# Life-size animatronic prehistoric rhinoceros

**Who and why**
- Parks, museums and shopping centres want a standing, two-horned, hairless rhinoceros that seems alive from a few metres away.
- We build each figure to order for one customer, 20 a year.
- We are a small figure-making workshop. Our one sculptor can't shape every figure by hand, and we keep no hard production tooling.

**Size**
- At least 1.5 m high at the hump.
- Through all movement, within 4.1 m long, 1.1 m wide and 2.0 m high.
- 105 kg at most, without the control box.

**Movement**
- Head turns 13° and nods 9° each way. There and back takes 5 s at most.
- Jaw opens 22°, tail swings 18° each way, flanks breathe 15 mm outward. Each cycle takes 3 s at most.
- Both eyes blink within 1.2 s.
- All of these may run together, in short shows all day.
- The skin looks unbroken from head to shoulders.

**Fits to**
- Our separate control box: 24 V DC, 400 W, an RS-485 link and a run signal.
- Four M12 floor anchors.

**Surroundings**
- Outdoors in rain, air up to 45 °C.
- Behind a barrier. Nobody sits on it or hangs from it.

**Safety**
- Nothing above 24 V in the figure.
- A finger caught in the mouth meets 150 N at most, then is released.
- If power or one moving part fails, the head drops no further than 15° from level.
- After a stop, nothing moves until a person resets it.

**Service**
- Every drive and all electronics can be reached without cutting the skin.

## Design

## What the head asks of everything else

The head hangs far out in front, so it sets the hard load cases. I estimate 18 kg for head and jaw, with the centre 0.54 m ahead of the nodding axis: 18 × 9.81 × 0.54 = 95 N m. The turning axis lies 150 mm further back and sees 122 N m of overturning.

The other movements are light. The limits that bite are 105 kg, 400 W shared by six movements, and one sculptor.

## A skeleton under a soft hide

A self-supporting rigid shell would save the skeleton, but it can't breathe at the flanks or fold at the neck. I choose a welded S235 armature under foam.

Four posts of 40 × 40 × 1.5 mm tube stand on a base 1.89 m long and 0.64 m wide. On average each carries about 300 N on 225 mm² of steel, 1.3 MPa. The trunk rails go down to 1.2 mm. Even if these two alone took the head's overhang from the fore posts in bending, 18 × 9.81 × 1.15 = 203 N m on 2 × 2.24 cm³ gives 45 MPa, against 235 MPa for S235, so thin walls are enough. Hoops and stringers of 5 mm rod carry the hide.

Four 25 mm chest beams reach forward to the neck. Diagonals turn each upper and lower pair into a truss, so the overhang works mainly as pull and push along the tubes.

## Cranks that can't overrun

Pneumatic cylinders would need a compressor at every venue. Reversing actuators rely on end switches to stop them. I use 24 V worm gearmotors whose cranks turn all the way round. The linkage fixes the travel, and one park switch per crank gives the home position.

Three motor sizes cover six drives. A turn takes 3.75 s at 16 rpm for the neck, 2 s at 30 rpm for jaw, ribs and tail, and 0.92 s at 65 rpm for the lids. Torque at the joint in mid stroke is motor torque × lever ÷ throw:

- **Turn:** 12 × 150/40 = 45 N m. Swinging the head at 0.76 rad/s² takes 18 × 0.69² × 0.76 = 6.5 N m and stretching the neck's skin an estimated 11 N m.
- **Nod:** 12 × 200/36 = 67 N m, less than the head's 95 N m.
- **Jaw:** 4 × 100/23 = 17 N m, against about 4 N m for a 2 kg jaw.
- **Breathing:** 4 × 230/11 = 84 N m, shared by two sides.
- **Tail:** 4 × 80/28 = 11 N m. The axis is upright, so there is no weight to lift.
- **Lids:** 0.4 × 19.5/10 = 0.78 N m for both.

## Balancing the nod

Without help the nodding crank would need 95 × 36/200 = 17 N m from a 12 N m motor. Two tension springs, 246 mm above the pivot, carry about 66 N m, which takes 134 N each. About 30 N m of weight and 11 N m of skin remain, or 7.4 N m at the crank in mid stroke. The springs' pull changes along the stroke, and I estimate a peak of 8.3 N m. With the head raised, the springs are hooked on almost slack, and one M8 screw draws both up through a cross bar.

The yoke's deck lies 13.3 mm under the neck beam and reaches 55 mm ahead of the pivot. If a pushrod breaks, it is meant to catch the beam at 13°.

## Shafts and pivots

The neck turns on a 42CrMo4 shaft in two flange bearings 160 mm apart. At the upper bearing, 122 N m on 25 mm diameter gives 80 MPa. A 20 mm cross shaft in two pillow blocks carries the nod.

Jaw, both rib panels and tail share one pivot: a hollow 14 mm stainless pin in two bronze bushes, clamped between a fork's plates by an M8 screw. One set of pieces serves four joints.

Each rib panel is three 8 mm rods hung from a lengthwise hinge. A stroke of 5.5° moves the lowest rod, 220 mm down, outward by 21 mm.

## One master, many hides

Carving each figure would need the sculptor twenty times a year. He carves one master, and sectional moulds repeat its muscles and folds. Silicone on stretch fabric is laid into the moulds and the foam is cast behind it. Moulded foam is denser than carved foam, and the figure pays for it in weight.

Sliding collars at the neck would show edges and trap fingers. Instead, one limp 3 mm skin runs in folds from head to shoulders, with two loose hoops in its creases to hold it off the drives.

## Making the rest without hard tooling

- Tubes are sawn, plates laser-cut, and rods cut or bent. All but the two neck hoops are then welded together.
- Functional holes in the levers are drilled in jigs.
- Shafts, pins and bushes are turned. Cranks are milled from C45, and five of the six are keyed.
- Horns, lids, teeth and two crank covers are printed in PA12, eyeballs and toenails in resin. The horns are hollow with 3 mm walls and slip over steel tubes.
- Bearings, gearmotors, rod ends, switches, socket and the sealed box are bought.

## Power and leads

The current limits are 5.9 A for the nod, 4 A for the turn, 2 A each for jaw, breathing and tail, and 0.4 A for the lids. That is 16.3 A of the supply's 16.7 A, so everything may run at once.

One multicore enters at a socket between the hind feet and climbs the right hind leg to a driver board in an IP66 box. All leads but the tail's follow a trunk rail, and the head's pass close to both neck pivots with a slack loop. Without the run signal, every bridge sleeps.

## Assembly and service

The trunk with most of its hoops, the posts and the base are welded first, and from then on the figure stands on its base. The chest, the last hoops and the stringers follow. Yoke, skull, jaw, ribs and tail are built on the bench. The jaw's and the lids' drives go in there, the others on the figure. All axes run before the hide is glued on.

The belly hatch hangs on two zips, below the board's box and the breathing drive. The neck's skin peels forward off hook-and-loop tape to open the way to the turning and nodding drives, whose crank covers then unscrew.

## Check against the brief

- **Hump height:** met, 1.65 m.
- **Envelope:** met, about 3.72 m long with the head down, 0.96 m wide and 1.77 m high with the head up.
- **Mass:** missed. I estimate 120 kg against 105 kg, mostly through the moulded foam. A lighter foam must save these 15 kg and what the changes below add; whether it holds the folds has to be tried.
- **Head travel:** met, 15.3° or more in the turn and 10.3° or more in the nod, each way.
- **Jaw and tail travel:** met, 26.6° in all for the jaw and 20.5° each way for the tail.
- **Breathing:** 21 mm at the lowest rod. What shows through the foam is to be tested.
- **Cycle times:** met at rated motor speed, 3.75, 2 and 0.92 s. To be tested under load.
- **Shows all day:** not shown. The motors' heat in 45 °C air and fatigue at the turning shaft's step and weld have to be worked out for a day's shows, and wear tested over many.
- **Unbroken neck:** met up to the shoulders, but open at the skin's back edge, which shows there as a 5 mm step, tape included. That edge must be tapered and judged from a few metres. An estimated stretch of 21 % with both axes at their ends is to be tested.
- **Supply:** met, 16.3 A of 16.7 A at 24 V.
- **Link and run signal:** met, the multicore's four thin cores carry the RS-485 pair, its ground and the run signal.
- **Anchors:** met, four sleeves with 14 mm bores.
- **Rain:** to be tested. The motors are only IP53 and rely on the hide.
- **45 °C air:** missed under lasting load. I estimate 126 to 132 °C at the turning and nodding bridges, against a limit of 125 °C. Both need heat sinks that keep their rise over the outside air under 125 − 45 = 80 K, to be measured in the closed box under the hide.
- **Voltage in the figure:** met, 24 V.
- **Finger in the mouth:** to be tested. I estimate 130 N on a 12 mm finger. A thinner one is caught nearer the crank's dead centre, where the force rises. The drive backs off after 0.3 s at its limit. A spring in the jaw's pushrod must keep the force on any finger below 150 N until the crank has turned on and opened the jaw; its preload, rate and travel have to be worked out.
- **Head drop:** met for a power cut or a stripped gear, 10.4°, where the crank ends the stroke. Open for a broken pushrod: the deck meets the beam at 13°, but whether both withstand the falling head's blow has to be worked out. Missed if the nodding or turning shaft, the yoke's deck or the neck beam breaks, as nothing backs them up. The frame's tubes end below the neck beam here, so steel ropes from a mast on the frame must then hold the head within 15°, turned or straight; the mast and the ropes' run, slack and strength have to be worked out.
- **Restart after a stop:** met for the drives by the run signal, which needs a reset by hand. That the worm holds the head still meanwhile is to be tested.
- **Service access:** met for board, breathing, turning and nodding drives. The jaw and eyelid motors lie 0.2 and 0.5 m inside the head's rear opening, and the tail's lies 0.45 m above the belly hatch, so reaching these is to be tested.

Other weak spots remain. With only the soft hide and the barrier as a guard, a hand pressed into the neck could reach the turning and nodding cranks. Each therefore has a printed cover on two M4 screws, which closes its face and three sides. The fourth side stays open for the pushrod, and there hide and barrier are still the only guard. It needs a plate with a slot for the pushrod's sweep, yet to be designed. Unanchored, the figure tips under an estimated 30 kg on the horn. Until it is bolted down, removable feet must lengthen the base forward; their reach has to be worked out for a person leaning on the horn.

The model that follows has no mast, ropes, jaw spring, feet, heat sinks, slotted plates, tapered skin edge or lighter foam yet. All of these hold up its release.

design.py (build123d, millimetres) builds the pieces and their assembly, and ends with product, the parts list, where each made piece names the folder of its shop programs. Part 1 of 3:

FILE: design.py
"""Animatronic prehistoric rhinoceros: a welded steel armature with six crank drives under a foam hide."""
import cmath
import math
from bisect import bisect
from collections import namedtuple
from functools import cache
from itertools import accumulate

from build123d import *


# ---- Frame. x runs from head to tail, 0 at the forefeet; the animal's left is -y. Neck and head are drawn straight, then turned.
FORE_X, FORE_Y, HIND_X, HIND_Y = 10, 300, 1500, 255
BASE_FRONT, BASE_BACK = -180, 1700
TUBE = 40
SMALL_TUBE, WALL, RAIL_WALL, HEAVY_WALL, TUBE_R = 25, 1.5, 1.2, 2.5, 3
PLATE, THICK_PLATE, THIN_PLATE, HEAVY_PLATE = 4, 6, 3, 10
ANCHOR_X, ANCHOR_D, ANCHOR_SLEEVE = (230, 1665), 14, 20  # sleeves for M12 floor anchors; the figure stands behind a barrier and carries nobody
SOCKET_D, SOCKET_Z, BACK_SHELL, MULTICORE = 21, 95, 40, 9
POST_TIES, RAIL_TIES, LEAD_PITCH = (140, 320, 500), (600, 780), 6.5
RAIL_TOP, CHEST_LOW, CHEST_Y, CHEST_FRONT = 1045, 885, 70, -500
BRACE_RISE = RAIL_TOP - CHEST_LOW - TUBE / 2
DIAGONAL, DIAGONAL_SLOPE, DIAGONAL_RISE, DIAGONAL_X = 20, 40, RAIL_TOP - CHEST_LOW - SMALL_TUBE, (-120, -325)  # the chest's truss
CAGE_ROD, RIB_ROD, JAW_ROD, TAIL_ROD, ROD_BEND = 5, 8, 12, 14, 14
HOOP_SIDES = (0, 25, 45, 65, 90, 115, 140, 160, 180)  # the way each flat of a hoop faces, from the top
TRUNK_STRINGERS, HEAD_STRINGERS = (25, -25, 65, -65, 115, -115, 0), (0, 90, -90)

# ---- Axes
STROKES = {"neck yaw": (-25.35, 5.57), "head pitch": (-10.43, 10.3), "jaw": (-0.79, 25.8), "eyelids": (-0.84, 60.85),
           "breathing": (0, 5.53), "tail": (-20.5, 20.46)}  # from the pose as drawn to the two dead centres of each crank
YAW_X, NECK_TURN, YAW_LEVER = -450, 10, 150
DECK_Z, PILLOW_HIGH, PILLOW_Y, PILLOW_BOLTS, FLANGE_BOLTS = 1096, 33.3, 70, 95, 70  # UCP204 and UCF205
PILLOW_FOOT, PILLOW_RING, FLANGE_FOOT, FLANGE_HIGH = 15, 31, 14, 35.8
YAW_SHAFT, YAW_COLLAR, YAW_SPIGOT, PITCH_SHAFT, PITCH_COLLAR, PITCH_SEAT, SHAFT_PLAY = 25, 40, 30, 20, 24, 24.2, 0.04
PITCH_X, PITCH_Z, PITCH_LEVER = YAW_X - 150, DECK_Z + HEAVY_PLATE + PILLOW_HIGH, 200
CATCH = 55  # so far each side of the pivot the deck catches the neck beam, at 13 degrees, if a pushrod fails
BEAM_BACK, BEAM_FRONT, SKULL_BACK, SKULL_TOP = PITCH_X + CATCH + 5, -1060, -980, PITCH_Z - TUBE / 2
SPRING_Z, SPRING_Y, SPRING_FRONT, SPRING_BACK, SPRING_PIN = 1385, 52, -770, -510, 12
SPRING_BAR, SPRING_BAR_LONG, SPRING_LUG_X, TENSION_SCREW = 20, 60, -460, (8, 90)  # the springs are hooked on slack, then drawn up by the screw
SPRING_WIRE, SPRING_D, SPRING_FREE, SPRING_GROOVE = 3.2, 26, 200, 10
SPRING_HOOK = (SPRING_GROOVE + SPRING_WIRE) / 2  # from an anchor's axis to the wire of the loop in its groove
SPRING_FITTED = SPRING_BACK - SPRING_FRONT + 2 * SPRING_HOOK
JAW_X, JAW_Z, JAW_OPEN, JAW_LEVER, JAW_ROD_Z = -1230, 985, 25, 100, -12
PIN, PIN_PLAY, PIVOT_BOLT, BUSH_D, BUSH_LONG, BUSH_FLANGE, BARREL_D, BARREL = 14, 0.15, (8, 100), 18, 20, 2, 25, 70  # the pivot of jaw, ribs and tail
FORK_IN = BARREL / 2 + BUSH_FLANGE + 0.5
FORK_OUT, HANGER, JAW_HANGER = FORK_IN + PLATE, 108, SKULL_TOP - SMALL_TUBE - JAW_Z
EYE_X, EYE_Y, EYE_Z, EYE_D, EYE_STEM, EYE_BACK = -1288, 148, 1166, 44, 10, 69
EYE_THREAD, EYE_SEAT, EYE_FLATS = 6, 6.1, (8, 10)  # the flats at the stem's tip: across, long
LID_LEVER, LID_LEVER_OPEN, LID_ARM = 19.5, 53.5, 4
RIB_Z, RIB_LEVER, RIB_X, RIB_LONG, RIB_RODS = 1340, 230, 430, 220, (1280, 1200, 1120)
RIB_LAP = 50  # so far each rib hanger lies on the face of its upright, welded all round
TAIL_X, TAIL_Z, TAIL_LEVER, TAIL_ARM = HIND_X + SMALL_TUBE / 2 + HANGER, 1290, 80, 35
SPIGOT, SPIGOT_LONG, SPIGOT_WAY = 25, (295, 160), 48  # the tubes that carry the horns

# ---- Drives, in three sizes: a worm gearmotor, its crank, and ISO 12240-4 rod ends
Motor = namedtuple("Motor", "shaft collar screw screw_long circle plate housing depth can can_long")
Crank = namedtuple("Crank", "gap hub hub_high arm tip key")
Key = namedtuple("Key", "wide sunk long screw screw_long washer washer_thick recess")  # DIN 6885; an end screw draws the crank onto the shaft's collar
RodEnd = namedtuple("RodEnd", "pin ball wide ring head reach shank thread spacer bolt")
Size = namedtuple("Size", "motor crank end")
LARGE = Size(Motor(16, 20, 8, 16, 70, THICK_PLATE, 96, 52, 62, 120), Crank(2, 38, 14, 10, 13, Key(5, 3, 16, 6, 16, 22, 2, 6)), RodEnd(10, 19, 14, 10.5, 28, 43, 15, 20, 5, 40))
SMALL = Size(Motor(10, 14, 6, 12, 51, PLATE, 68, 38, 46, 85), Crank(2, 34, 14, 8, 10, Key(3, 1.8, 16, 4, 12, 12, 1, 4)), RodEnd(8, 16, 12, 9, 24, 36, 12.5, 16, 4, 30))
MICRO = Size(Motor(6, 6, 3, 8, 26, PLATE, 33, 22, 22, 30), Crank(1, 16, 14, 4, 4.5, None), RodEnd(3, 8, 6, 4.5, 12, 21, 5, 10, 2, 16))
MICRO_FLAT, SET_SCREW, SET_SCREW_AT = 2.5, (3, 5), 160  # the blink crank's set screw lies so many degrees from the cam flat, clear of the motor screws
MOTOR_EDGE, CAM_FLAT, KEY_PLAY, END_PLAY = 37, 3, 0.2, 0.5
LEVER_RIM = 13  # the neck's levers end so near their bolts, short of the rod end's shank, which is thicker than its ball is wide
SWITCH, SWITCH_GAP, SWITCH_HOLES = (27.8, 16, 10.4), 1, ((2.8, -5.15), (25, 5.15))  # V3 housing; on within 1.6, off beyond 2.7
COVER_ROOM, COVER_HIGH, COVER_WALL, COVER_FOOT = 58, 58, 3, (30, 69)  # radius and height inside; its screws' place toward the pushrod and to each side
CLEARANCE = {3: 3.4, 4: 4.5, 6: 6.6, 8: 9, 10: 11}
BOARD, BOARD_X, BOARD_LIFT, STRAP = (190, 100, 1.6), 1180, 9, 16
BOARD_HOLES = [(x, y) for x in (-90, 0, 90) for y in (-45, 45)]
CHANNELS = {"tail": 75, "blink": 49, "jaw": 23, "pitch": -19, "breathing": -45, "yaw": -71}  # each drive's place along the board
AMPS = {"yaw": 4, "pitch": 4, "jaw": 2, "breathing": 2, "tail": 2, "blink": 0.4}  # the motors' rated currents
LIMITS = AMPS | {"pitch": 5.9}  # what each bridge lets through, in a start or a stall
MOTOR_PLUG, SWITCH_PLUG, POWER_PLUG, SIGNAL_PLUG = (-6, 40), (6, 40), (-60, -40), (-25, -43)
BOX, BOX_LID, BOX_WALL, BOX_R, BOX_POST = (222, 146, 60), 15, 3, 6, 12
LID_SEAL, SEAL_GROOVE = (1.5, 2), (2, 1.4)  # wide and high
BOX_SCREWS, LID_SCREWS = ([(a * x, b * y) for a in (-1, 1) for b in (-1, 1)] for x, y in ((120, 45), (105, 67)))
GLANDS, GLAND_ROWS = {12: (15, 22), 16: (19, 25)}, (47, 26)  # thread: across flats, height; the rows of motor and switch leads

# ---- The hide's form. Rows: x, half width, underside, top, height of the widest line, fullness above and below it (2 is an ellipse)
# The hide is cast in sectional moulds taken from one carved master, not carved on each figure
# Its skin, silicone on stretch fabric, is laid into the moulds and is drawn as one with the foam
# The hair-fine crossed wrinkles come from the master, as the moulds' texture, and are not drawn
NECK_FRONT, NECK_BACK, SKIN_LAP, SKIN = -720, -390, 25, 3  # between head and shoulders the skin runs on in folds, and the foam thins to a backing
NECK_BUNCH, NECK_PITCH = 14, 8  # how much the folds deepen inside the turn; the step between the skin's sections
MEMBRANE, GUSSET, TAPE = 1, 2, 2
TRUNK = [(NECK_BACK, 331, 714, 1557, 1125, 2.1, 2.3),
         (-300, 360, 682, 1584, 1110, 2.1, 2.5), (-200, 412, 658, 1622, 1090, 2.1, 2.8), (-60, 442, 648, 1642, 1070, 2.3, 3),
         (80, 434, 642, 1634, 1070, 2.5, 2.9), (220, 419, 640, 1612, 1090, 2.7, 2.5), (450, 430, 655, 1592, 1120, 2.6, 2.3),
         (700, 430, 715, 1592, 1150, 2.6, 2.3), (900, 392, 780, 1570, 1160, 2.6, 2.4), (1050, 360, 808, 1556, 1150, 2.6, 2.8),
         (1200, 370, 800, 1550, 1070, 2.5, 3.4), (1380, 398, 750, 1535, 960, 2.3, 4), (1540, 382, 752, 1485, 950, 2.1, 3.8),
         (1650, 305, 800, 1410, 1020, 2.1, 3), (1705, 180, 930, 1310, 1100, 2.1, 2.4), (1724, 24, 1100, 1150, 1125, 2, 2)]
NECK = [(NECK_FRONT - SKIN_LAP, 274, 801, 1484, 1131, 2.13, 2.2), (NECK_FRONT, 282, 794, 1492, 1135, 2.1, 2.2), (-662, 304, 772, 1513, 1140, 2.1, 2.25),
        (PITCH_X, 268, 786, 1499, 1140, 2.1, 2.3), (-535, 314, 752, 1529, 1138, 2.1, 2.3), (-465, 284, 756, 1520, 1135, 2.1, 2.3),
        (-405, 328, 717, 1554, 1127, 2.1, 2.3), (NECK_BACK, 333, 712, 1559, 1125, 2.1, 2.3), (NECK_BACK + SKIN_LAP, 341, 703, 1566, 1121, 2.1, 2.35)]
HEAD = [(-1650, 5, 1018, 1028, 1023, 2, 2), (-1649, 20, 1006, 1046, 1023, 2, 2.2), (-1642, 44, 994, 1072, 1025, 2.1, 2.6), (-1618, 76, 986, 1124, 1030, 2.2, 3.2),
        (-1588, 100, 984, 1166, 1040, 2.4, 3.6), (-1540, 118, 982, 1204, 1050, 2.5, 4), (-1490, 128, 962, 1240, 1050, 2.5, 4),
        (-1445, 134, 918, 1250, 1050, 2.5, 3.4), (-1380, 146, 898, 1256, 1070, 2.6, 3), (-1295, 174, 888, 1266, 1080, 2.9, 2.8),
        (-1240, 194, 884, 1298, 1080, 2.7, 2.7), (-1185, 210, 874, 1360, 1075, 2.3, 2.7), (-1120, 228, 858, 1404, 1070, 2.3, 2.7),
        (-1030, 242, 836, 1440, 1080, 2.3, 2.7), (-940, 240, 830, 1446, 1100, 2.2, 2.5), (-820, 254, 820, 1462, 1120, 2.2, 2.2), NECK[1]]
JAW = [(-370, 10, -20, -4, -12, 2, 2), (-362, 34, -34, 16, -10, 2.4, 2.2), (-340, 54, -48, 36, -8, 3, 2.4), (-285, 78, -66, 64, 6, 3.5, 2.4),
       (-220, 94, -74, 86, 16, 4, 2.4), (-150, 96, -74, 92, 10, 4, 2.7), (-60, 97, -78, 92, 0, 4, 3.2), (20, 98, -84, 92, 0, 4, 3.6)]  # about its pivot, shut
# The rooms inside the foam; a hoop stands at each row named below
TRUNK_ROOM = [(NECK_BACK, 297, 739, 1530, 1125, 2.1, 2.3), (-300, 328, 705, 1559, 1110, 2.1, 2.45),
              (-200, 386, 681, 1596, 1090, 2.15, 2.65), (-110, 414, 674, 1619, 1075, 2.35, 2.9), (10, 416, 668, 1622, 1075, 2.55, 2.95),
              (150, 389, 663, 1593, 1080, 2.6, 2.7), (290, 393, 670, 1581, 1100, 2.62, 2.48), (430, 397, 678, 1569, 1120, 2.65, 2.3),
              (570, 402, 708, 1570, 1135, 2.62, 2.3), (700, 407, 738, 1570, 1150, 2.6, 2.3), (860, 378, 794, 1553, 1159, 2.6, 2.3),
              (1030, 326, 830, 1534, 1150, 2.6, 2.6), (1170, 346, 827, 1529, 1090, 2.75, 3.2),
              (1300, 368, 794, 1521, 1000, 2.4, 3.7), (1410, 376, 773, 1506, 957, 2.25, 3.9), (1522.5, 362, 775, 1469, 950, 2.1, 3.8),
              (1590, 331, 793, 1431, 975, 2.1, 3.4), (1640, 283, 824, 1388, 1015, 2.1, 3), (1688, 150, 956, 1286, 1100, 2.1, 2.4)]
HEAD_ROOM = [(-1535, 45, 1082, 1180, 1115, 2.5, 3), (-1490, 80, 1076, 1206, 1115, 2.5, 3), (-1350, 118, 1070, 1218, 1125, 2.7, 3),
             (-1290, 134, 1020, 1238, 1115, 2.9, 2.8), (-1235, 163, 930, 1266, 1085, 2.7, 2.7), (-1150, 189, 898, 1346, 1075, 2.3, 2.7),
             (-1000, 209, 866, 1412, 1085, 2.3, 2.6), (-830, 222, 852, 1432, 1120, 2.2, 2.2), (NECK_FRONT, 254, 820, 1466, 1135, 2.1, 2.2)]
TRUNK_HOOPS, HEAD_HOOPS = (-300, -110, 150, 700, 860, 1030, 1300, 1522.5), (-1350, -1150, -1000, -830)
SADDLE_HOOPS, NECK_HOOPS = (290, 570), (NECK[3], NECK[5])  # each side of the rib panels; loose in the neck's two creases
LEG_HOOPS = ((200, 84), (400, 86), (600, 102))  # height and radius
SOLE_HOLE = (TUBE - 5, 82)
THIGH_ROOM = {"fore": ((760, 0, 168, 126), (1100, 0, 172, 128)), "hind": ((770, -56, 165, 117), (1100, -60, 174, 124))}
# Legs, about their posts: z, middle along x, middle outward, half length, half width
FORELEG = [(TUBE, -15, 0, 132, 128), (70, -15, 0, 138, 132), (130, -5, 0, 121, 119), (210, 0, 0, 113, 111), (330, 3, 0, 120, 117),
           (460, 12, 0, 136, 130), (565, 22, 0, 150, 140), (680, 0, -3, 184, 148), (790, -5, 2, 205, 158), (870, -15, 0, 200, 146),
           (930, -20, -15, 150, 100)]
HINDLEG = [(TUBE, 0, 0, 138, 136), (70, 0, 0, 142, 138), (160, 12, 0, 118, 116), (260, 24, 0, 120, 114), (355, 32, 0, 137, 120),
           (520, -15, 0, 150, 128), (680, -48, 6, 174, 140), (770, -84, 8, 222, 148), (850, -130, 0, 278, 136), (930, -150, -20, 260, 100)]
TOE_ANGLES, TOE_REACH, TOE_Z = (-42, 7, 56), 64, 72
# Muscles, in the side view: x, z, spread along x and z, height. Folds: half width, height (a crease is negative), then the path
TRUNK_SWELLS = [(-40, 1490, 120, 80, 40), (-110, 1330, 105, 190, 20), (-40, 1060, 150, 70, 14), (-50, 1655, 170, 45, 9),
                (1190, 1440, 95, 70, 42), (1290, 1230, 130, 180, 12), (660, 1545, 50, 50, 12)]
TRUNK_FOLDS = [(30, -15, (-150, 1590), (-240, 1460), (-315, 1265), (-338, 1125), (-355, 980), (-345, 780)),  # ahead of the shoulder
               (20, -11, (-230, 1610), (-300, 1525), (-395, 1450), (-430, 1330)),
               (15, -7, (-250, 1200), (-275, 1060), (-295, 950), (-310, 840)),
               (30, 17, (-365, 780), (-280, 870), (-220, 950), (-125, 1012), (-20, 1035), (110, 1010), (220, 900)),  # double fold over the foreleg
               (16, -18, (-370, 735), (-270, 830), (-210, 915), (-120, 975), (-20, 995), (100, 970), (190, 870)),
               (36, 27, (-370, 700), (-245, 775), (-170, 860), (-95, 920), (-10, 938), (90, 915), (180, 820)),
               (26, -12, (120, 1560), (130, 1400), (150, 1220), (170, 1050)),  # behind the shoulder
               (28, -14, (170, 1480), (235, 1320), (270, 1160), (295, 1020), (270, 810)),  # ribs
               (30, -10, (320, 1510), (370, 1335), (395, 1190), (410, 980)),
               (32, -7, (470, 1490), (520, 1330), (545, 1150), (540, 1000)),
               (42, -15, (930, 1530), (1010, 1380), (1040, 1200), (1020, 1020), (900, 820)),  # flank
               (16, -5, (-370, 1540), (-290, 1568), (-150, 1605)),  # along the withers
               (24, -7, (1130, 1500), (1085, 1400), (1085, 1280)),  # ahead of the hip bone
               (40, 14, (1170, 1470), (1140, 1300), (1190, 1065), (1300, 830))]  # edge of the thigh
HEAD_SWELLS = [(-1296, 1168, 58, 34, -15), (-1090, 1020, 105, 95, 15), (-1340, 1050, 70, 60, -6), (-1565, 1098, 36, 22, -12),
               (-1150, 1270, 60, 45, -8), (-1020, 1365, 50, 42, 13), (-1485, 1228, 26, 30, 8), (-1630, 1020, 30, 35, 5)]
HEAD_FOLDS = [(19, 24, (-1450, 1196), (-1360, 1210), (-1295, 1226), (-1235, 1222), (-1170, 1188)),  # brow
              (16, 8, (-1235, 1245), (-1155, 1295), (-1090, 1340)),  # crest from brow to ear
              (10, -4, (-1165, 1285), (-1125, 1245), (-1080, 1180)),  # temple
              (12, -6, (-1080, 1330), (-1055, 1300), (-990, 1295), (-940, 1320)),  # root of the ear
              (10, -6, (-1420, 1190), (-1375, 1180), (-1335, 1165)),  # corners of the eye
              (9, -4, (-1255, 1168), (-1205, 1180), (-1160, 1180)), (9, -4, (-1245, 1140), (-1195, 1148), (-1160, 1140)),
              (10, -6, (-1400, 915), (-1345, 935), (-1280, 950)),  # line of the jaw
              (12, -5, (-1040, 872), (-940, 885), (-850, 895), (-750, 900)),  # throat
              (9, -5, (-1365, 1145), (-1330, 1120), (-1280, 1116), (-1245, 1145), (-1235, 1185)),  # bag under the eye
              (9, 5, (-1345, 1165), (-1318, 1138), (-1285, 1134), (-1260, 1152), (-1252, 1180)),
              (12, 9, (-1625, 1070), (-1605, 1115), (-1565, 1140), (-1515, 1118), (-1500, 1070)),  # rim of the nostril
              (11, 7, (-1625, 1128), (-1570, 1160), (-1520, 1186), (-1478, 1235)),  # collar of the horn
              (9, -4, (-1560, 1148), (-1490, 1165), (-1420, 1165), (-1370, 1130)),
              (9, -4, (-1500, 1190), (-1440, 1215), (-1380, 1232), (-1310, 1255)),
              (9, -3, (-1495, 1140), (-1440, 1120), (-1400, 1070), (-1390, 1000)),
              (12, 5, (-1560, 1005), (-1495, 1030), (-1448, 1010), (-1440, 935)),  # corner of the mouth
              (20, -10, (-1130, 1360), (-1050, 1245), (-995, 1135), (-960, 1035), (-1010, 945), (-1120, 915), (-1300, 945)),  # jowl
              (17, -9, (-990, 1365), (-900, 1230), (-850, 1095), (-850, 955), (-1005, 890), (-1100, 852)),
              (12, -4, (-1190, 1270), (-1130, 1190), (-1100, 1100)),
              (13, -5, (-1050, 1330), (-975, 1230), (-925, 1120), (-910, 1020)),
              (19, -13, (-730, 1475), (-758, 1310), (-728, 1175), (-700, 1015), (-720, 830)),  # neck
              (14, -6, (-850, 1400), (-815, 1250), (-785, 1100), (-775, 950), (-800, 840))]
FORELEG_FOLDS = [(12, -6, (-190, 585), (-90, 565), (0, 535), (120, 520)), (11, -5, (-190, 535), (-90, 520), (0, 490), (90, 480)),
                 (11, -4, (-190, 490), (-90, 478), (50, 445)), (13, -5, (-190, 370), (-80, 360), (0, 362), (130, 400)),
                 (24, -6, (-20, 380), (-5, 250), (-15, 110)), (14, -6, (-210, 675), (-150, 625), (-60, 600)), (11, -4, (-170, 195), (-90, 215), (20, 225))]
HINDLEG_FOLDS = [(15, -8, (-260, 745), (-180, 735), (-80, 715), (80, 730)), (12, -4, (-240, 560), (-100, 540), (30, 520)),
                 (12, -4, (-200, 410), (-60, 395), (40, 370)), (28, -8, (20, 640), (70, 430), (50, 160)),
                 (12, -4, (-240, 625), (-100, 605), (20, 590)), (11, -4, (-170, 150), (-90, 160), (30, 170))]
# Horns and tail: x, z and radius along their spines
FRONT_HORN = [(-1530, 1178, 62), (-1560, 1208, 61), (-1626, 1266, 55), (-1698, 1338, 42), (-1760, 1413, 28), (-1806, 1478, 18), (-1846, 1548, 8)]  # tip
SECOND_HORN = [(-1390, 1226, 72), (-1390, 1240, 71), (-1405, 1290, 52), (-1420, 1332, 33), (-1428, 1366, 14)]
TAIL = [(1625, 1358, 40), (1680, 1355, 39), (1716, 1346, 38), (1752, 1312, 35), (1770, 1250, 30), (1777, 1120, 23), (1782, 1000, 20), (1785, 935, 30), (1789, 860, 10)]
RUMP = Plane((1669, 0, 1347), x_dir=(0, 1, 0), z_dir=(2, 0, 1))  # the flat that the tail's gusset lies on
TAIL_GUSSET, TAIL_OPENING = (118, 94), (100, 78)  # half width and half height
HORN_WALL = 3
EAR = [(-30, 30, 30), (10, 31, 31), (45, 42, 37), (90, 53, 41), (130, 50, 36), (160, 34, 24), (174, 8, 6)]  # along it, half width, half depth
EAR_AT, EAR_WAY, EAR_FACING = (-1020, -160, 1362), (0.42, -0.74, 0.55), (-0.75, -0.55, -0.2)
EAR_ROOT, EAR_SEAT = Plane((0, 0, 5), x_dir=(1, 0, -0.4), z_dir=(0.4, 0, 1)), 34
NOSTRIL_AT, NOSTRIL = (-1566, -130, 1097), (45, 56, 29)
LIP = [(-1612, 972), (-1555, 997), (-1500, 1014), (-1470, 1008), (-1461, 980), (-1468, 945), (-1490, 890)]  # the gape, from the side
MOUTH = [(-1624, 0), (-1606, 46), (-1555, 83), (-1490, 99), (-1440, 101)]  # the jaw's recess, from below
MOUTH_TOP, MOUTH_BACK, PALATE_BACK, LINING, ROOF = 1060, -1168, -1340, 4, 6
UPPER_GUM = Plane((-1480, 0, 1020), x_dir=(1, 0, 0.22), z_dir=(0.22, 0, -1))
LOWER_GUM = Plane((-220, 0, 42), x_dir=(1, 0, 0.35), z_dir=(-0.35, 0, 1))  # about the jaw's pivot
JAW_TOP = 50
UPPER_ROW, LOWER_ROW = [(-139, 0), (-122, 42), (-73, 76), (0, 92)], [(-141, 0), (-130, 29), (-72, 58), (8, 76)]  # each on its gum
UPPER_TEETH, LOWER_TEETH, TOOTH_D, TOOTH_HIGH = 20, 24, 15, 12
TOOTH_ROOT, NAIL_WALL = 10, 3
NAIL, NAIL_LEAN = (41, 35, 27), 30  # half width, half height, crown
LID_GAP, LID_WALL = 0.8, 2
BELLY_HATCH, HATCH_REACH, HATCH_ARM, ZIP = 130, -50, TUBE + 10, (8, 12)  # half width; where its arms end, from the posts; their width
MOUTH_WALL, CHIN_GUSSET, HEM = -1352, (-42, 886), 15  # where the wall leaves the palate; the gusset's ends on jaw and throat
TONGUE = [(-124, 4, -6, 2, -2, 2, 2), (-116, 18, -14, 10, -2, 2.3, 2), (-85, 32, -20, 16, -2, 2.6, 2), (-30, 44, -22, 18, -2, 2.6, 2), (16, 48, -18, 14, -2, 2.6, 2)]
GIRTH_SEAM = 140  # in the fold behind the shoulder
SEAM, GRIP = 0.05, 1  # half a glue line; how far the cage's rods sink into the foam
HORN_LIE = Location((FRONT_HORN[0][0], 0, FRONT_HORN[0][1])) * Rot(0, 8, 0) * Rot(0, 0, 45)
TAIL_CORE = [(TAIL_X + TAIL_ARM, TAIL_Z - FORK_OUT - 3), (TAIL_X + TAIL_ARM, 1364), (1735, 1343), (1768, 1268), (1774, 1200)]  # the soft end swings free


# ---- Sculpted bodies
def blend(rows, pitch):
    """Rows about pitch apart, on curves that pass through the given ones and never overshoot them."""
    steps = [math.hypot(b[0] - a[0], max(abs(v - u) for u, v in zip(a[1:4], b[1:4]))) for a, b in zip(rows, rows[1:])]
    rates = [[(v - u) / h for u, v in zip(a, b)] for a, b, h in zip(rows, rows[1:], steps)]
    slopes = [rates[0], *([2 * p * q / (p + q) if p * q > 0 else 0 for p, q in zip(a, b)] for a, b in zip(rates, rates[1:])), rates[-1]]
    run = [0, *accumulate(steps)]

    def row(s):
        k = min(bisect(run, s), len(steps)) - 1
        t, h = (s - run[k]) / steps[k], steps[k]
        return tuple((1 + 2 * t) * (1 - t) ** 2 * a + t * (1 - t) ** 2 * h * p + t * t * (3 - 2 * t) * b + t * t * (t - 1) * h * q
                     for a, b, p, q in zip(rows[k], rows[k + 1], slopes[k], slopes[k + 1]))

    count = math.ceil(run[-1] / pitch)
    return [row(run[-1] * k / count) for k in range(count + 1)]


@cache
def course(path):
    """A fold's path with its corners rounded off, and the length along it."""
    for _ in range(2):
        path = [path[0], *((a[0] + (b[0] - a[0]) * t, a[1] + (b[1] - a[1]) * t) for a, b in zip(path, path[1:]) for t in (0.25, 0.75)), path[-1]]
    return path, [0, *accumulate(map(math.dist, path, path[1:]))]


def relief(x, z, swells, folds):
    """How far muscles and folds raise the hide at a place of the side view."""
    high = sum(h * math.exp(-((x - cx) / rx) ** 2 - ((z - cz) / rz) ** 2) for cx, cz, rx, rz, h in swells)
    for width, h, *path in folds:
        if all(min(v) - 3 * width < at < max(v) + 3 * width for at, v in zip((x, z), zip(*path))):
            path, run = course(tuple(path))
            near = []
            for a, b, s0, s1 in zip(path, path[1:], run, run[1:]):
                t = min(1, max(0, ((x - a[0]) * (b[0] - a[0]) + (z - a[1]) * (b[1] - a[1])) / (s1 - s0) ** 2))
                near.append((math.hypot(a[0] + (b[0] - a[0]) * t - x, a[1] + (b[1] - a[1]) * t - z), s0 + (s1 - s0) * t))
            away, s = min(near)
            fade = min(1, 5 * min(s, run[-1] - s) / run[-1])
            high += h * fade * fade * (3 - 2 * fade) * math.exp(-(away / width) ** 2)
    return high


def flank(row, count, swells=(), folds=()):
    """Points at even steps down the left half of a row's outline, from the spine to the belly."""
    x, half, z0, z1, mid, above, below = row
    fine = []
    for k in range(361):
        s, c = math.sin(math.radians(k / 2)), math.cos(math.radians(k / 2))
        high, n = (z1 - mid, above) if c > 0 else (mid - z0, below)
        r = (abs(s) ** n + abs(c) ** n) ** (-1 / n)
        fine.append(complex(half * r * s, mid + high * r * c))
    run = [0, *accumulate(abs(b - a) for a, b in zip(fine, fine[1:]))]
    points = [(x, 0, z1 + relief(x, z1, swells, folds))]
    for k in range(1, count):
        i = bisect(run, s := run[-1] * k / count) - 1
        way = (fine[i + 1] - fine[i]) / (run[i + 1] - run[i])
        p = fine[i] + way * (s - run[i])
        p += way * 1j * relief(x, p.imag, swells, folds)
        points.append((x, -p.real, p.imag))
    return [*points, (x, 0, z0 - relief(x, z0, swells, folds))]


def girth(row, count, swells=(), folds=()):
    """Points round a left leg at a row, from its inner side; the toes swell out of the lowest rows."""
    z, x, out, long, wide = row
    points = []
    for k in range(count):
        turn = 360 * k / count - 110  # 0 is straight ahead, 90 outward
        c, s = math.cos(math.radians(turn)), math.sin(math.radians(turn))
        toes = sum(math.exp(-abs((turn - a) / 20) ** 2.6) for a in TOE_ANGLES) * TOE_REACH * math.exp(-((z - TOE_Z) / 62) ** 2)
        high = toes + relief(x - long * c, z, swells, folds)
        points.append((x - (long + high) * c, -out - (wide + high) * s, z))
    return points


def spline_chain(points, span):
    """A smooth chain of splines, each over span steps at a pace of its own; the first and the last point only set its ends' ways."""
    p = [Vector(point) for point in points]
    return Wire([Edge.make_spline(p[k:k + span + 1], [(p[i + 1] - p[i - 1]) / (2 * k) for i in (k, k + span)], parameters=[k * i for i in range(span + 1)], scale=False)
                 for k in range(1, len(p) - 2, span)])


def patches(rows, pitch, section):
    """The faces of a loft through rows, in bands of twelve steps. Close sections at its ends let each band flow into the next."""
    fine = blend(rows, pitch / 8)
    count = round(len(fine) / 8 / 12)
    marks = [round(k * (len(fine) - 1) / count) for k in range(count + 1)]
    bands = [sorted({a + 1, a + 4, b - 4, b - 1, *(round(a + (b - a) * k / 12) for k in range(13))}) for a, b in zip(marks, marks[1:])]
    return [face for band in bands for face in Shell.make_loft([section(fine[k]) for k in band]).faces()]


def body(rows, pitch, count, swells=(), folds=(), parts=1):
    """A loft along x through rows: the left side, its mirror image, and a cap at each end."""
    def section(row):
        p, across = flank(row, count, swells, folds), lambda x, y, z: (x, -y, z)
        return spline_chain([across(*p[1]), *p, across(*p[-2])], count // parts)

    left = Shell(patches(rows, pitch, section))
    caps = [Face(Wire([*side.edges(), *side.mirror(Plane.XZ).edges()])) for side in (section(rows[0]), section(rows[-1]))]
    return Solid(Shell([*left.faces(), *left.mirror(Plane.XZ).faces(), *caps]))


@cache
def hoop_corners(row, inset, flats=HOOP_SIDES):
    """The corners of a polygon that lies inset inside a row's outline, from the belly up the left side and over the spine."""
    outline = [complex(z, abs(y)) for _, y, z in flank(row, 180)]
    sides = [math.radians(a) for a in (*(-a for a in flats[-2:0:-1]), *flats)]
    lines = [(a, max((p * cmath.rect(1, -abs(a))).real for p in outline) - inset) for a in sides]
    return [Vector(row[0], (g * math.cos(a) - h * math.cos(b)) / math.sin(b - a), (h * math.sin(b) - g * math.sin(a)) / math.sin(b - a))
            for (a, h), (b, g) in zip([lines[-1], *lines], lines)]


def room_form(rows):
    """The room in the foam, with flats that lie on those of the cage."""
    flats = (*(a + (b - a) * k / 3 for a, b in zip(HOOP_SIDES, HOOP_SIDES[1:]) for k in range(3)), 180)
    rings = [hoop_corners(row, 0, flats) for row in rows]
    walls = [(a[k - 1], a[k], b[k], b[k - 1]) for a, b in zip(rings, rings[1:]) for k in range(len(a))]
    return Solid(Shell([Face(Wire.make_polygon(corners)) for corners in (*walls, rings[0], rings[-1])]))


def hollow(form, room):
    """A form less its room, which opens through one or both of its ends."""
    outer, inner, rims = form.faces(), room.faces(), []
    ends = lambda faces: {round(v[0].X, 2): f for f in faces if (v := f.vertices().sort_by(Axis.X))[-1].X - v[0].X < 0.001}
    caps, openings = ends(outer), ends(inner)
    for x in caps.keys() & openings.keys():
        outer.remove(caps[x])
        inner.remove(openings[x])
        rims.append(Face(caps[x].outer_wire(), [openings[x].outer_wire()]))
    return Solid(Shell([*outer, *rims, *inner]))


def spine_plane(rows, k):
    """The plane square to a spine at its k-th row."""
    a, b = rows[max(k - 1, 0)], rows[min(k + 1, len(rows) - 1)]
    return Plane((rows[k][0], 0, rows[k][1]), x_dir=(0, 1, 0), z_dir=(b[0] - a[0], 0, b[1] - a[1]))


def tusk(spine, wall=0):
    """A round body along a spine, with a domed tip; with a wall, the room inside it."""
    rows = blend(spine, 14)
    rings = [(spine_plane(rows if k else spine, k), row[2] - wall) for k, row in enumerate(rows)]
    tip, r = rings[-1]
    rings += [(tip.offset(0.8 * r * math.sin(math.radians(a))), 0.95 * r * math.cos(math.radians(a))) for a in (35, 60, 80) if not wall]
    return Solid.make_loft([Wire.make_circle(r, plane) for plane, r in rings])


def egg(a, b, c):
    """An ellipsoid with these half axes."""
    return scale(Solid.make_sphere(1), (a, b, c), mode=Mode.PRIVATE)


def arch(points):
    """The points of a half arch and of its mirror image."""
    return [(x, -y) for x, y in points[:0:-1]] + points


@cache
def trunk_form():
    return body(TRUNK, 16, 72, TRUNK_SWELLS, TRUNK_FOLDS, 6)


@cache
def trunk_room():
    return room_form(TRUNK_ROOM)


def hatch_form(to_post, half=BELLY_HATCH):
    """The belly's service opening, with an arm out to each leg post."""
    with BuildPart() as hatch:
        with BuildSketch(Plane.XY.offset(600)):
            with Locations(((FORE_X + HIND_X) / 2, 0)):
                Rectangle(HIND_X - FORE_X, 2 * half)
            for x, y in ((FORE_X, FORE_Y), (HIND_X, HIND_Y)):
                with Locations((x, 0)):
                    Rectangle(HATCH_ARM, 2 * (y + to_post))
        extrude(amount=350)
    return hatch.part


def trunk_cores():
    """The openings for the belly hatch with its zips, and for the tail."""
    with BuildPart() as rump:
        with BuildSketch(RUMP):
            Circle(2 * TAIL_GUSSET[0])
        extrude(amount=60)
        with BuildSketch(RUMP):
            Ellipse(*TAIL_OPENING)
        extrude(amount=-40)
    return [hatch_form(TUBE / 2 + 2, BELLY_HATCH + ZIP[0]), rump.part]


@cache
def trunk_hide():
    with BuildPart() as hide:
        add(hollow(trunk_form(), trunk_room()))
        split(bisect_by=Plane.XZ.offset(SEAM))
        add(trunk_cores(), mode=Mode.SUBTRACT)
    return hide.part


def other_side(left):
    with BuildPart() as right:
        mirror(left, about=Plane.XZ)
    return right.part


@cache
def make_shoulder_hide_left():
    with BuildPart() as hide:
        add(trunk_hide())
        split(bisect_by=Plane.YZ.offset(GIRTH_SEAM), keep=Keep.BOTTOM)
    return hide.part


def make_shoulder_hide_right():
    return other_side(make_shoulder_hide_left())


@cache
def make_flank_hide_left():
    with BuildPart() as hide:
        add(trunk_hide())
        split(bisect_by=Plane.YZ.offset(GIRTH_SEAM))
    return hide.part


def make_flank_hide_right():
    return other_side(make_flank_hide_left())


def belly_form():
    return trunk_form() & hatch_form(HATCH_REACH)


def make_belly_hatch():
    with BuildPart() as hide:
        add(hollow(trunk_form(), trunk_room()))
        add(hatch_form(HATCH_REACH), mode=Mode.INTERSECT)
    return hide.part


def neck_place(x):
    """Carries the neck's section at x to its place: from the shoulders to the head it turns by even steps, and its folds bunch inside the turn."""
    t = (NECK_BACK - x) / (NECK_BACK - NECK_FRONT)
    if not 0 < t < 1:
        return TURNED if t > 0 else Location()
    first, second = (row[0] for row in NECK_HOOPS)
    bunch = NECK_BUNCH * math.sin(math.pi * t) ** 2 * math.cos(math.tau * (x - first) / (second - first))
    return Pos(spot(TURNED, NECK_FRONT, 0, 0) * t + X * NECK_BACK * (1 - t)) * Rot(0, 0, NECK_TURN * t) * Pos(-x, bunch, 0)


@cache
def neck_lines(side):
    """The inner face of one side of the neck's skin: for each row, points from nape to throat, each with its way out through 1 mm of skin."""
    rows, lines = blend(NECK, NECK_PITCH / 8), {}
    places = [neck_place(row[0]) for row in rows]
    grid = [[spot(place, x, side * max(-y, SEAM), z) for x, y, z in flank(row, 60, TRUNK_SWELLS, HEAD_FOLDS + TRUNK_FOLDS)] for row, place in zip(rows, places)]
    columns, around = list(zip(*grid)), lambda items, k: items[min(k + 1, len(items) - 1)] - items[max(k - 1, 0)]
    for i, (row, points) in enumerate(zip(rows, grid)):
        along = way(places[i], X * -side)
        outs = [Z, *(around(points, k).cross(along).normalized() for k in range(1, len(points) - 1)), -Z]
        normals = [around(points, k).cross(around(column, i)).normalized() for k, column in enumerate(columns)]
        lines[row] = [(p, out / abs(out.dot(normal))) for p, out, normal in zip(points, outs, normals)]
    return lines


def neck_edge(line, out=0):
    p = [point + step * out for point, step in line]
    return spline_chain([p[0] * 2 - p[1], *p, p[-1] * 2 - p[-2]], 10)


def neck_loft(side, section):
    """A loft along one side of the neck through section(x, line)."""
    first, *_, last = lines = neck_lines(side)
    wire = lambda row: section(row[0], lines[row])
    return Solid(Shell([*patches(NECK, NECK_PITCH, wire), Face(wire(first)), Face(wire(last))]))


def neck_hide(side):
    """One limp skin, fast to head and shoulders; its folds open and close as the neck moves."""
    def section(_, line):
        inner, outer = neck_edge(line), neck_edge(line, SKIN)
        return Wire([*inner.edges(), Edge.make_line(inner @ 1, outer @ 1), *outer.edges(), Edge.make_line(outer @ 0, inner @ 0)])

    with BuildPart() as hide:
        add(neck_loft(side, section))
    return hide.part


def make_neck_hide_left():
    return neck_hide(-1)


def make_neck_hide_right():
    return neck_hide(1)


def make_neck_tape():
    """Hook-and-loop tape on the shoulders, from which the neck's skin peels forward for work on the drives under it."""
    under = [(x, half - TAPE, z0 + TAPE, z1 - TAPE, *rest) for x, half, z0, z1, *rest in NECK[-2:]]
    with BuildPart() as tape:
        add(hollow(*(body(rows, 2, 60, TRUNK_SWELLS, TRUNK_FOLDS, 6) for rows in (NECK[-2:], under))))
    return tape.part


def make_belly_zip():
    def floor(row):
        return min((p for p in flank(row, 360) if p[2] < row[4]), key=lambda p: abs(p[1] + BELLY_HATCH + ZIP[0] / 2))[2]

    top = [(row[0], round(floor(row)) - ZIP[1] / 2) for row in TRUNK_ROOM if FORE_X <= row[0] <= TRUNK_HOOPS[-1]]
    with BuildPart() as fastener:
        with BuildSketch(Plane.XZ):
            Polygon(*((x, z - ZIP[1]) for x, z in top), *top[::-1], align=None)
        extrude(amount=ZIP[0] / 2, both=True)
        split(bisect_by=Plane.YZ.offset(FORE_X + HATCH_ARM / 2))
        split(bisect_by=Plane.YZ.offset(HIND_X - HATCH_ARM / 2), keep=Keep.BOTTOM)
    return fastener.part


def ear_place(side):
    """side: 1 for the left ear, -1 for the right. The ear stands along z and opens toward x."""
    at, way, facing = (Vector(x, side * y, z) for x, y, z in (EAR_AT, EAR_WAY, EAR_FACING))
    return Plane(at, x_dir=way.cross(facing).cross(way), z_dir=way).location


def mouth_plan(back, inset=0):
    with BuildSketch() as plan:
        with BuildLine():
            rim = Spline(arch([(x + inset * max(0, 1 - y / 90), max(0, y - inset)) for x, y in MOUTH]))
            Polyline(rim @ 1, (back, (rim @ 1).Y), (back, (rim @ 0).Y), rim @ 0)
        make_face()
    return plan.sketch


@cache
def head_form():
    """The head, with the nostril and the ear's seat of its left side."""
    nostril = egg(*NOSTRIL)
    with BuildPart() as head:
        add(body(HEAD, 11, 60, HEAD_SWELLS, HEAD_FOLDS, 6))
        with Locations(NOSTRIL_AT):
            add(nostril, mode=Mode.SUBTRACT)
        with Locations(ear_place(1) * EAR_ROOT.location):
            Cone(EAR_SEAT, EAR_SEAT + 36, 30, align=UP, mode=Mode.SUBTRACT)
    return head.part


@cache
def head_cores():
    """The left eye's socket, the mouth, and the seats of the two horns."""
    r = EYE_D / 2 + LID_GAP + LID_WALL + 2
    with BuildPart() as socket:
        with BuildSketch(Plane((EYE_X, -EYE_Y, EYE_Z), x_dir=X, z_dir=Y)) as half:
            with BuildLine():
                CenterArc((0, 0), r, 90, 90)
                Polyline((-r, 0), (150, 0), (150, r), (0, r))
            make_face()
        revolve(axis=Axis((0, -EYE_Y, EYE_Z), X))
        extrude(half.sketch, EYE_Y / 2, dir=Y)
        extrude(half.sketch.mirror(Plane.XY.offset(EYE_Z)), EYE_Y / 2, dir=Y)
    with BuildPart() as mouth:
        extrude(Pos(0, 0, MOUTH_TOP) * mouth_plan(MOUTH_BACK), 400, dir=(0, 0, -1))
        with BuildSketch(Plane.XZ):
            with BuildLine():
                Spline(LIP)
                Polyline(LIP[-1], (LIP[0][0], LIP[-1][1]), LIP[0])
            make_face()
        extrude(amount=160, both=True)
    seats = []
    for spine in (FRONT_HORN, SECOND_HORN):
        with BuildPart() as seat:
            with BuildSketch(spine_plane(spine, 0)):
                Circle(spine[0][2] - 3)
            extrude(amount=500)
            with Locations(spine_plane(spine, 0)):
                Cylinder(SPIGOT_WAY / 2, 50)
        seats.append(seat.part)
    return [socket.part, mouth.part, *seats]


@cache
def make_head_hide_left():
    with BuildPart() as hide:
        add(hollow(head_form(), room_form(HEAD_ROOM)))
        split(bisect_by=Plane.XZ.offset(SEAM))
        for core in head_cores():
            add(core, mode=Mode.SUBTRACT)
    return hide.part


def make_head_hide_right():
    return other_side(make_head_hide_left())


def jaw_form():
    with BuildPart() as jaw:
        add(body(JAW, 16, 14))
        split(bisect_by=LOWER_GUM, keep=Keep.BOTTOM)
        split(bisect_by=Plane.XY.offset(JAW_TOP), keep=Keep.BOTTOM)
    return jaw.part


def jaw_cores():
    """The pocket that slips over the jaw's frame, open above at the pivot."""
    with BuildPart() as pocket:
        with BuildSketch(Plane.XY.offset(JAW_ROD_Z)):
            Polygon((-293, -33), (-60, -FORK_OUT - 11), (-60, FORK_OUT + 11), (-293, 33), align=None)
        extrude(amount=JAW_ROD / 2 - GRIP, both=True)
        with Locations((-80, 0, -40)):
            Box(200, 132, 120, align=(Align.MIN, Align.CENTER, Align.MIN))
    return [pocket.part]


def make_jaw_hide():
    with BuildPart() as hide:
        add(jaw_form())
        add(jaw_cores(), mode=Mode.SUBTRACT)
    return hide.part


def nail_seats(rows, side=1):
    """The flat at the tip of each toe, about the leg's post."""
    _, x, out, long, wide = rows[1]
    reach, lean = TOE_REACH - 22, math.radians(NAIL_LEAN)
    ways = [(-math.cos(math.radians(a)), -side * math.sin(math.radians(a))) for a in TOE_ANGLES]
    return [Plane((x + (long + reach) * c, (wide + reach) * s, TOE_Z), x_dir=(-s, c, 0), z_dir=(c, s, math.tan(lean))) for c, s in ways]


LEGS = {"fore": (FORELEG, FORELEG_FOLDS, FORE_X, FORE_Y), "hind": (HINDLEG, HINDLEG_FOLDS, HIND_X, HIND_Y)}


@cache
def leg_form(which):
    rows, folds, x, y = LEGS[which]

    def section(row):
        p = girth(row, 40, (), folds)
        return spline_chain([p[-1], *p, *p[:2]], 10)

    with BuildPart() as leg:
        with Locations((x, -y, 0)):
            add(Solid(Shell([*patches(rows, 11, section), Face(section(rows[0])), Face(section(rows[-1]))])))
            with Locations(*nail_seats(rows)):
                Cylinder(62, 40, align=UP, mode=Mode.SUBTRACT)
    return leg.part


def leg_cores(which):
    """The room round the post, and the trunk that the leg is glued to."""
    x, y = LEGS[which][2:]
    with BuildPart() as room:
        for z, shift, long, wide in (*((z, 0, r, r) for z, r in (SOLE_HOLE, *LEG_HOOPS)), *THIGH_ROOM[which]):
            with BuildSketch(Plane.XY.offset(z)):
                with Locations((x + shift, -y)):
                    Ellipse(long, wide)
        loft(ruled=True)
    return [room.part, trunk_form()]


@cache
def leg_hide(which):
    with BuildPart() as hide:
        add(leg_form(which))
        for core in leg_cores(which):
            add(core, mode=Mode.SUBTRACT)
    return hide.part


def make_foreleg_hide_left():
    return leg_hide("fore")


def make_foreleg_hide_right():
    return other_side(leg_hide("fore"))


def make_hindleg_hide_left():
    return leg_hide("hind")


def make_hindleg_hide_right():
    return other_side(leg_hide("hind"))


def ear_form():
    return Solid.make_loft([Wire([Edge.make_ellipse(wide + 0.1, deep, Plane((0, 0, z), x_dir=(0, 1, 0)))]) for z, wide, deep in blend(EAR, 12)])


def ear_cores():
    return [Pos(36, 0, 92) * egg(64, 41, 76)]


def make_ear():
    with BuildPart() as ear:
        add(ear_form())
        split(bisect_by=EAR_ROOT)
        add(ear_cores(), mode=Mode.SUBTRACT)
    return ear.part


def horn(spine, sleeve):
    """A hollow horn with a sleeve for its spigot between a floor and a bulkhead; two holes let the powder out."""
    root = spine_plane(spine, 0)
    with BuildPart() as room:
        add(tusk(spine, HORN_WALL))
        split(bisect_by=root.offset(2 * HORN_WALL))
        with BuildSketch(root):
            Circle(SPIGOT / 2 + HORN_WALL + 0.5)
        extrude(amount=sleeve, mode=Mode.SUBTRACT)
        with BuildSketch(root.offset(sleeve)):
            Circle(2 * spine[0][2])
        extrude(amount=-HORN_WALL, mode=Mode.SUBTRACT)
    with BuildPart() as shell:
        add(tusk(spine))
        add(room.part, mode=Mode.SUBTRACT)
        with BuildSketch(root):
            Circle(SPIGOT / 2 + 0.2)
        extrude(amount=sleeve + 1, mode=Mode.SUBTRACT)
        with BuildSketch(root):
            with Locations((-28, 0), (28, 0)):
                Circle(6)
        extrude(amount=sleeve + 1, mode=Mode.SUBTRACT)
    return shell.part


def make_front_horn():
    """Drawn along the diagonal of the printer's chamber."""
    with BuildPart() as front:
        add(HORN_LIE.inverse() * horn(FRONT_HORN, 200))
    return front.part


def make_second_horn():
    return horn(SECOND_HORN, 60)


def palate_form():
    corner = max(x for x, _ in LIP) + 1
    with BuildPart() as palate:
        loft([Pos(0, 0, z) * mouth_plan(PALATE_BACK) for z in (MOUTH_TOP, LIP[-2][1])], ruled=True)
        with BuildSketch(Plane.XZ):
            slope, bed = UPPER_GUM.x_dir.Z / UPPER_GUM.x_dir.X, UPPER_GUM.offset(-TOOTH_ROOT).origin
            gum = [(x, bed.Z + slope * (x - bed.X)) for x in (corner, HEAD[0][0])]
            Polygon(*gum, (HEAD[0][0], LIP[-1][1]), (corner, LIP[-1][1]), align=None)
        extrude(amount=160, both=True, mode=Mode.SUBTRACT)
    return palate.part


def palate_cores():
    with BuildPart() as vault:
        extrude(Pos(0, 0, MOUTH_TOP - ROOF) * mouth_plan(MOUTH_BACK, 15), 150, dir=(0, 0, -1))
        with Locations((UPPER_GUM.origin.X + 12, 0, MOUTH_TOP - ROOF)):
            Box(200, 2 * (MOUTH[-1][1] - LINING), 150, align=(Align.MIN, Align.CENTER, Align.MAX))
    return [vault.part]


def make_palate():
    """The lining of the mouth's roof and cheeks; its front rim is the upper gum."""
    with BuildPart() as palate:
        add(palate_form())
        add(palate_cores(), mode=Mode.SUBTRACT)
    return palate.part


def make_lower_gum():
    with BuildPart() as gum:
        with BuildSketch():
            Polygon((-152, -32), (-72, -68), (24, -85), (24, 85), (-72, 68), (-152, 32), align=None)
            fillet(vertices().group_by(Axis.X)[1], 200)
            fillet(vertices().group_by(Axis.X)[0], 40)
        extrude(amount=LINING)
    return gum.part


def make_throat_lining():
    start = LOWER_GUM.origin.X + (JAW_TOP - LOWER_GUM.origin.Z) * LOWER_GUM.x_dir.X / LOWER_GUM.x_dir.Z
    return plate(oblong(round(start), -84, -84, 84), 3, [], LINING)


def membrane(wide, first, radius, angle, last):
    """A strip of stretch fabric under silicone: it runs along x to the origin, turns up through an angle, and runs on."""
    with BuildPart() as strip:
        with BuildLine(Plane.XZ) as line:
            lead = Line((-first, MEMBRANE / 2), (0, MEMBRANE / 2))
            turn = CenterArc((0, radius + MEMBRANE), radius + MEMBRANE / 2, -90, angle)
            Line(turn @ 1, turn @ 1 + (turn % 1) * last)
        with BuildSketch(Plane.YZ.offset((lead @ 0).X)):
            Rectangle(wide, MEMBRANE, align=(Align.CENTER, Align.MIN))
        sweep(path=line.wire())
    return strip.part


def mouth_wall():
    """The back of the mouth, from the palate's roof round to the throat's lining; it folds as the jaw shuts. Its place and its sizes."""
    roof, lining = Vector(MOUTH_WALL, 0, MOUTH_TOP - ROOF), Plane(GAPE * Pos(0, 0, JAW_TOP + LINING))
    radius = lining.to_local_coords(roof).Z / (1 + math.cos(math.radians(JAW_OPEN))) - MEMBRANE
    return stand(roof, -Z), (2 * (MOUTH[-1][1] - LINING) - 1, HEM, radius, 180 - JAW_OPEN, HEM)


def chin_gusset():
    """The skin from the jaw's back to the throat. Its place and its sizes."""
    top, down, radius = spot(GAPE, JAW[-1][0] + MEMBRANE, 0, CHIN_GUSSET[0]), way(GAPE, -Z), 10
    run, corner = (MOUTH_BACK - top.X) / down.X, (radius + MEMBRANE) * math.tan(math.radians(JAW_OPEN / 2))
    last = (top + down * run).Z - corner - CHIN_GUSSET[1]
    return stand(top + down * (run - corner), way(GAPE, -X), down), (2 * MOUTH[-1][1] - 1, run - corner, radius, JAW_OPEN, last)


def make_mouth_wall():
    return membrane(*mouth_wall()[1])


def make_chin_gusset():
    return membrane(*chin_gusset()[1])


def teeth(row, count, root=0):
    """A row of blunt teeth on a narrow band, which may reach root deep into the gum."""
    with BuildPart() as tooth:
        Cone(TOOTH_D / 2 - 0.75, TOOTH_D / 2 - 2, TOOTH_HIGH, align=UP)
        fillet(edges().sort_by(Axis.Z)[-1], 3.5)
    with BuildLine() as line:
        Spline(arch(row))
    with BuildPart() as band:
        with BuildSketch(Plane.XY.offset(-root)):
            with BuildLine():
                rims = [Spline([line.wire() @ (k / 16) + (line.wire() % (k / 16)).cross(Vector(0, 0, side)) * TOOTH_D / 2 for k in range(17)]) for side in (1, -1)]
                for end in (0, 1):
                    Line(rims[0] @ end, rims[1] @ end)
            make_face()
        extrude(amount=root + 3, dir=Z)
        with Locations(*(line.wire() @ ((k + 0.5) / count) + Vector(0, 0, 0.5) for k in range(count))):
            add(tooth.part)
    return band.part


def make_upper_teeth():
    return teeth(UPPER_ROW, UPPER_TEETH, TOOTH_ROOT)


def make_lower_teeth():
    return teeth(LOWER_ROW, LOWER_TEETH)


def make_tongue():
    with BuildPart() as tongue:
        add(body(TONGUE, 7, 16, folds=[(1.5, -2, (-130, 15), (-60, 18), (30, 16))]))
        split(bisect_by=Plane.XY)
    return tongue.part

def make_toenail():
    dome, room = egg(*NAIL), egg(*(size - NAIL_WALL for size in NAIL))
    with BuildPart() as nail:
        add(dome)
        add(room, mode=Mode.SUBTRACT)
        split(bisect_by=Plane.XY)
    return nail.part


def tail_cores():
    return [make_tail_core()]


def tail_form():
    with BuildPart() as tail:
        add(tusk(TAIL))
        with BuildSketch(RUMP.offset(GUSSET)):
            Ellipse(*TAIL_GUSSET)
        extrude(amount=-100, mode=Mode.SUBTRACT)
    return tail.part


def make_tail_gusset():
    """Stretch fabric under silicone that shuts the rump: its rim is glued to the flanks, its middle to the tail's root."""
    with BuildPart() as gusset:
        with BuildSketch():
            SlotOverall(*(2 * half for half in TAIL_GUSSET))
            with Locations((0, round(RUMP.to_local_coords(Vector(*rod_line(TAIL_PATH).intersect(RUMP)[0])).Y))):
                Circle(TAIL_ROD - 2, mode=Mode.SUBTRACT)
        extrude(amount=GUSSET)
    return gusset.part


@cache
def make_tail_hide_left():
    with BuildPart() as hide:
        add(tail_form())
        split(bisect_by=Plane.XZ.offset(SEAM))
        add(tail_cores(), mode=Mode.SUBTRACT)
    return hide.part


def make_tail_hide_right():
    return other_side(make_tail_hide_left())


# ---- Places
X, Y, Z = Vector(1, 0, 0), Vector(0, 1, 0), Vector(0, 0, 1)
UP, DOWN = (Align.CENTER, Align.CENTER, Align.MIN), (Align.CENTER, Align.CENTER, Align.MAX)


def stand(at, z=Z, x=X):
    return Plane(at, x_dir=x, z_dir=z).location


def spot(place, *at):
    return (place * Pos(*at)).position


def way(place, axis=Z):
    return spot(place, *axis) - place.position


TURNED = Pos(YAW_X, 0, 0) * Rot(0, 0, NECK_TURN) * Pos(-YAW_X, 0, 0)
GAPE = Pos(JAW_X, 0, JAW_Z) * Rot(0, -JAW_OPEN, 0)
OPENED = TURNED * GAPE
FEET = [(FORE_X, -FORE_Y), (FORE_X, FORE_Y), (HIND_X, -HIND_Y), (HIND_X, HIND_Y)]
SKULL_Z = SKULL_TOP - SMALL_TUBE / 2
SKULL_FRONT = FRONT_HORN[0][0] + FRONT_HORN[0][1] - SKULL_Z  # where the front horn's axis meets the skull tube
HORN_PLATES = [TURNED * stand((SKULL_FRONT, 0, SKULL_Z), Z - X, Z + X), TURNED * Pos(SECOND_HORN[0][0], 0, SKULL_TOP)]
FLANGES = [Pos(YAW_X, 0, z + PLATE) for z in (CHEST_LOW, RAIL_TOP)]
PILLOWS = [TURNED * stand((PITCH_X, side * PILLOW_Y, PITCH_Z), Y * side, -X * side) for side in (-1, 1)]
BOX_AT = stand((BOARD_X, 0, RAIL_TOP), -Z, -Y)  # its lid faces the belly hatch
BOARD_AT = BOX_AT * Pos(0, 0, BOARD_LIFT)
LEAD_GLANDS = {(name, kind): stand((x + plug[0], BOX[1] / 2, GLAND_ROWS[kind]), Y) for name, x in CHANNELS.items() for kind, plug in enumerate((MOTOR_PLUG, SWITCH_PLUG))}
SUPPLY_GLAND = stand((POWER_PLUG[0], -BOX[1] / 2, GLAND_ROWS[0]), -Y)
ENTRIES = [*((place, 12) for place in LEAD_GLANDS.values()), (SUPPLY_GLAND, 16)]
SOCKET_AT = stand((HIND_X + TUBE / 4, 0, SOCKET_Z), X, Z)  # between the hind feet, facing back


def rod_level(size, layer=0):
    """How far a pushrod stands from the face of its motor plate."""
    _, crank, end = size
    return crank.gap + crank.hub_high + crank.arm + (layer + 1) * (end.spacer + end.wide) - end.wide / 2


BREATH_X = RIB_X - 50
PIVOTS = {"jaw": OPENED * stand((0, 0, 0), Y, -X),  # each has its lever on the +z side
          "left ribs": stand((BREATH_X + rod_level(SMALL) + SMALL.end.wide / 2 + FORK_OUT, -HIND_Y, RIB_Z), -X, -Y),
          "right ribs": stand((BREATH_X + rod_level(SMALL, 1) + SMALL.end.wide / 2 - FORK_IN, HIND_Y, RIB_Z), X, Y),
          "tail": stand((TAIL_X, 0, TAIL_Z), -Z, X)}
HANGERS = [place * Rot(0, 0, turn) for place, turn in zip(PIVOTS.values(), (90 + JAW_OPEN, -90, -90, 180))]
EYES = [TURNED * stand((EYE_X, side * EYE_Y, EYE_Z), X, Y) for side in (-1, 1)]


def meet(a, ra, b, rb, side):
    """Where two circles in a plane meet."""
    d = abs(b - a)
    return a + (b - a) / d * cmath.rect(ra, side * math.acos((ra * ra + d * d - rb * rb) / (2 * ra * d)))


class Drive:
    """A crank that turns all round and rocks levers through pushrods. place: the motor plate's face, x toward the park switch."""

    def __init__(self, size, throw, place, on, side, *rockers):
        self.size, self.throw, self.place, self.on = size, throw, place, on
        self.moves = [name for name, _, _ in rockers]
        flat = lambda point: complex(*tuple(spot(place.inverse(), *point))[:2])
        pivot, tip = flat(rockers[0][1]), flat(rockers[0][2])
        lever = abs(tip - pivot)
        self.rod = math.sqrt(abs(pivot) ** 2 - lever ** 2 + throw ** 2) if side else abs(tip - throw * 1j)
        self.pin = meet(0, throw, tip, self.rod, side) if side else throw * 1j
        tips = [flat(t) if t is not None else meet(flat(p), lever, self.pin, self.rod, -1) for _, p, t in rockers]
        self.angle = math.degrees(cmath.phase(self.pin))
        self.crank, self.set_angle = place * Rot(0, 0, self.angle), SET_SCREW_AT - round(self.angle)
        self.shaft = self.crank * Rot(0, 0, 0 if size.crank.key else self.set_angle - 180)
        self.links = [place * Pos(self.pin.real, self.pin.imag, rod_level(size, k)) * Rot(0, 0, math.degrees(cmath.phase(t - self.pin))) for k, t in enumerate(tips)]
        self.ends = [end for link in self.links for end in (link, link * Pos(self.rod, 0, 0) * Rot(0, 0, 180))]
        self.stud = round(self.rod - 2 * (size.end.reach - 0.7 * size.end.thread))


DRIVES = {
    "yaw": Drive(LARGE, 40, stand((YAW_X + 230, 145, RAIL_TOP + THICK_PLATE), Z, -Y), "frame", 1,
                 ("neck", (YAW_X, 0, 0), spot(TURNED, YAW_X, YAW_LEVER, 0))),
    "pitch": Drive(LARGE, 36, TURNED * stand((PITCH_X + 220, rod_level(LARGE) + (LARGE.end.wide - TUBE) / 2, PITCH_Z + 197), -Y, -X), "neck", 1,
                   ("head", spot(TURNED, PITCH_X, 0, PITCH_Z), spot(TURNED, PITCH_X, 0, PITCH_Z + PITCH_LEVER))),
    "jaw": Drive(SMALL, 23, TURNED * stand((JAW_X + 330, FORK_IN - SMALL.end.wide / 2 - rod_level(SMALL), SKULL_TOP - MOTOR_EDGE), Y, X), "head", -1,
                 ("jaw", OPENED.position, spot(OPENED * Rot(0, JAW_OPEN / 2, 0), 0, 0, JAW_LEVER))),
    "breathing": Drive(SMALL, 11, stand((BREATH_X, 0, RAIL_TOP + MOTOR_EDGE), X, Y), "frame", 0,
                       *((name, PIVOTS[name].position, spot(PIVOTS[name], -RIB_LEVER, 0, 0)) for name in ("left ribs", "right ribs"))),
    "tail": Drive(SMALL, 28, stand((HIND_X - SMALL_TUBE / 2 - MOTOR_EDGE, -75, TAIL_Z - FORK_OUT - SMALL.end.wide / 2 - rod_level(SMALL)), Z, Y), "frame", 1,
                  ("tail", PIVOTS["tail"].position, spot(PIVOTS["tail"], 0, TAIL_LEVER, 0))),
    "blink": Drive(MICRO, 10, TURNED * stand((EYE_X + EYE_BACK, 0, EYE_Z), -X, -Y), "head", 1,
                   ("left lid", EYES[0].position, spot(EYES[0] * Rot(0, 0, LID_LEVER_OPEN), LID_LEVER, 0, 0)), ("right lid", EYES[1].position, None)),
}


# ---- Tubes, each along x about its middle
def tube(length, side=TUBE, wall=WALL):
    with BuildPart() as cut:
        with BuildSketch(Plane.YZ):
            RectangleRounded(side, side, TUBE_R)
            RectangleRounded(side - 2 * wall, side - 2 * wall, TUBE_R - wall, mode=Mode.SUBTRACT)
        extrude(amount=length / 2, both=True)
    return cut.part


BASE_X = (BASE_FRONT + BASE_BACK) / 2
POST, UPRIGHT, TAIL_POST = RAIL_TOP - 2 * TUBE, RIB_Z - HANGER + RIB_LAP - RAIL_TOP, TAIL_Z + 15 - RAIL_TOP


def make_base_rail():
    with BuildPart() as rail:
        add(tube(BASE_BACK - BASE_FRONT))
        with Locations(*((x - BASE_X, 0, 0) for x in ANCHOR_X)):
            Hole(ANCHOR_SLEEVE / 2 + 0.1)
    return rail.part


def make_anchor_sleeve():
    with BuildPart() as sleeve:
        Cylinder(ANCHOR_SLEEVE / 2, TUBE)
        Hole(ANCHOR_D / 2)
    return sleeve.part


def make_base_bar():
    return tube(2 * FORE_Y - TUBE)


def make_leg_post():
    return tube(POST)


def make_shoulder_bar():
    return tube(2 * FORE_Y + TUBE)


def make_chest_bar():
    return tube(2 * FORE_Y - TUBE)


def make_hip_bar():
    return tube(2 * HIND_Y + TUBE)


def make_middle_bar():
    return tube(2 * HIND_Y - TUBE, SMALL_TUBE)


def make_trunk_rail():
    return tube(HIND_X - FORE_X - TUBE, wall=RAIL_WALL)


def make_chest_beam():
    return tube(FORE_X - TUBE / 2 - CHEST_FRONT, SMALL_TUBE)


def make_rib_upright():
    """As wide as the trunk rail, so that its walls stand on the rail's walls."""
    return tube(UPRIGHT)


def make_tail_post():
    return tube(TAIL_POST, SMALL_TUBE)
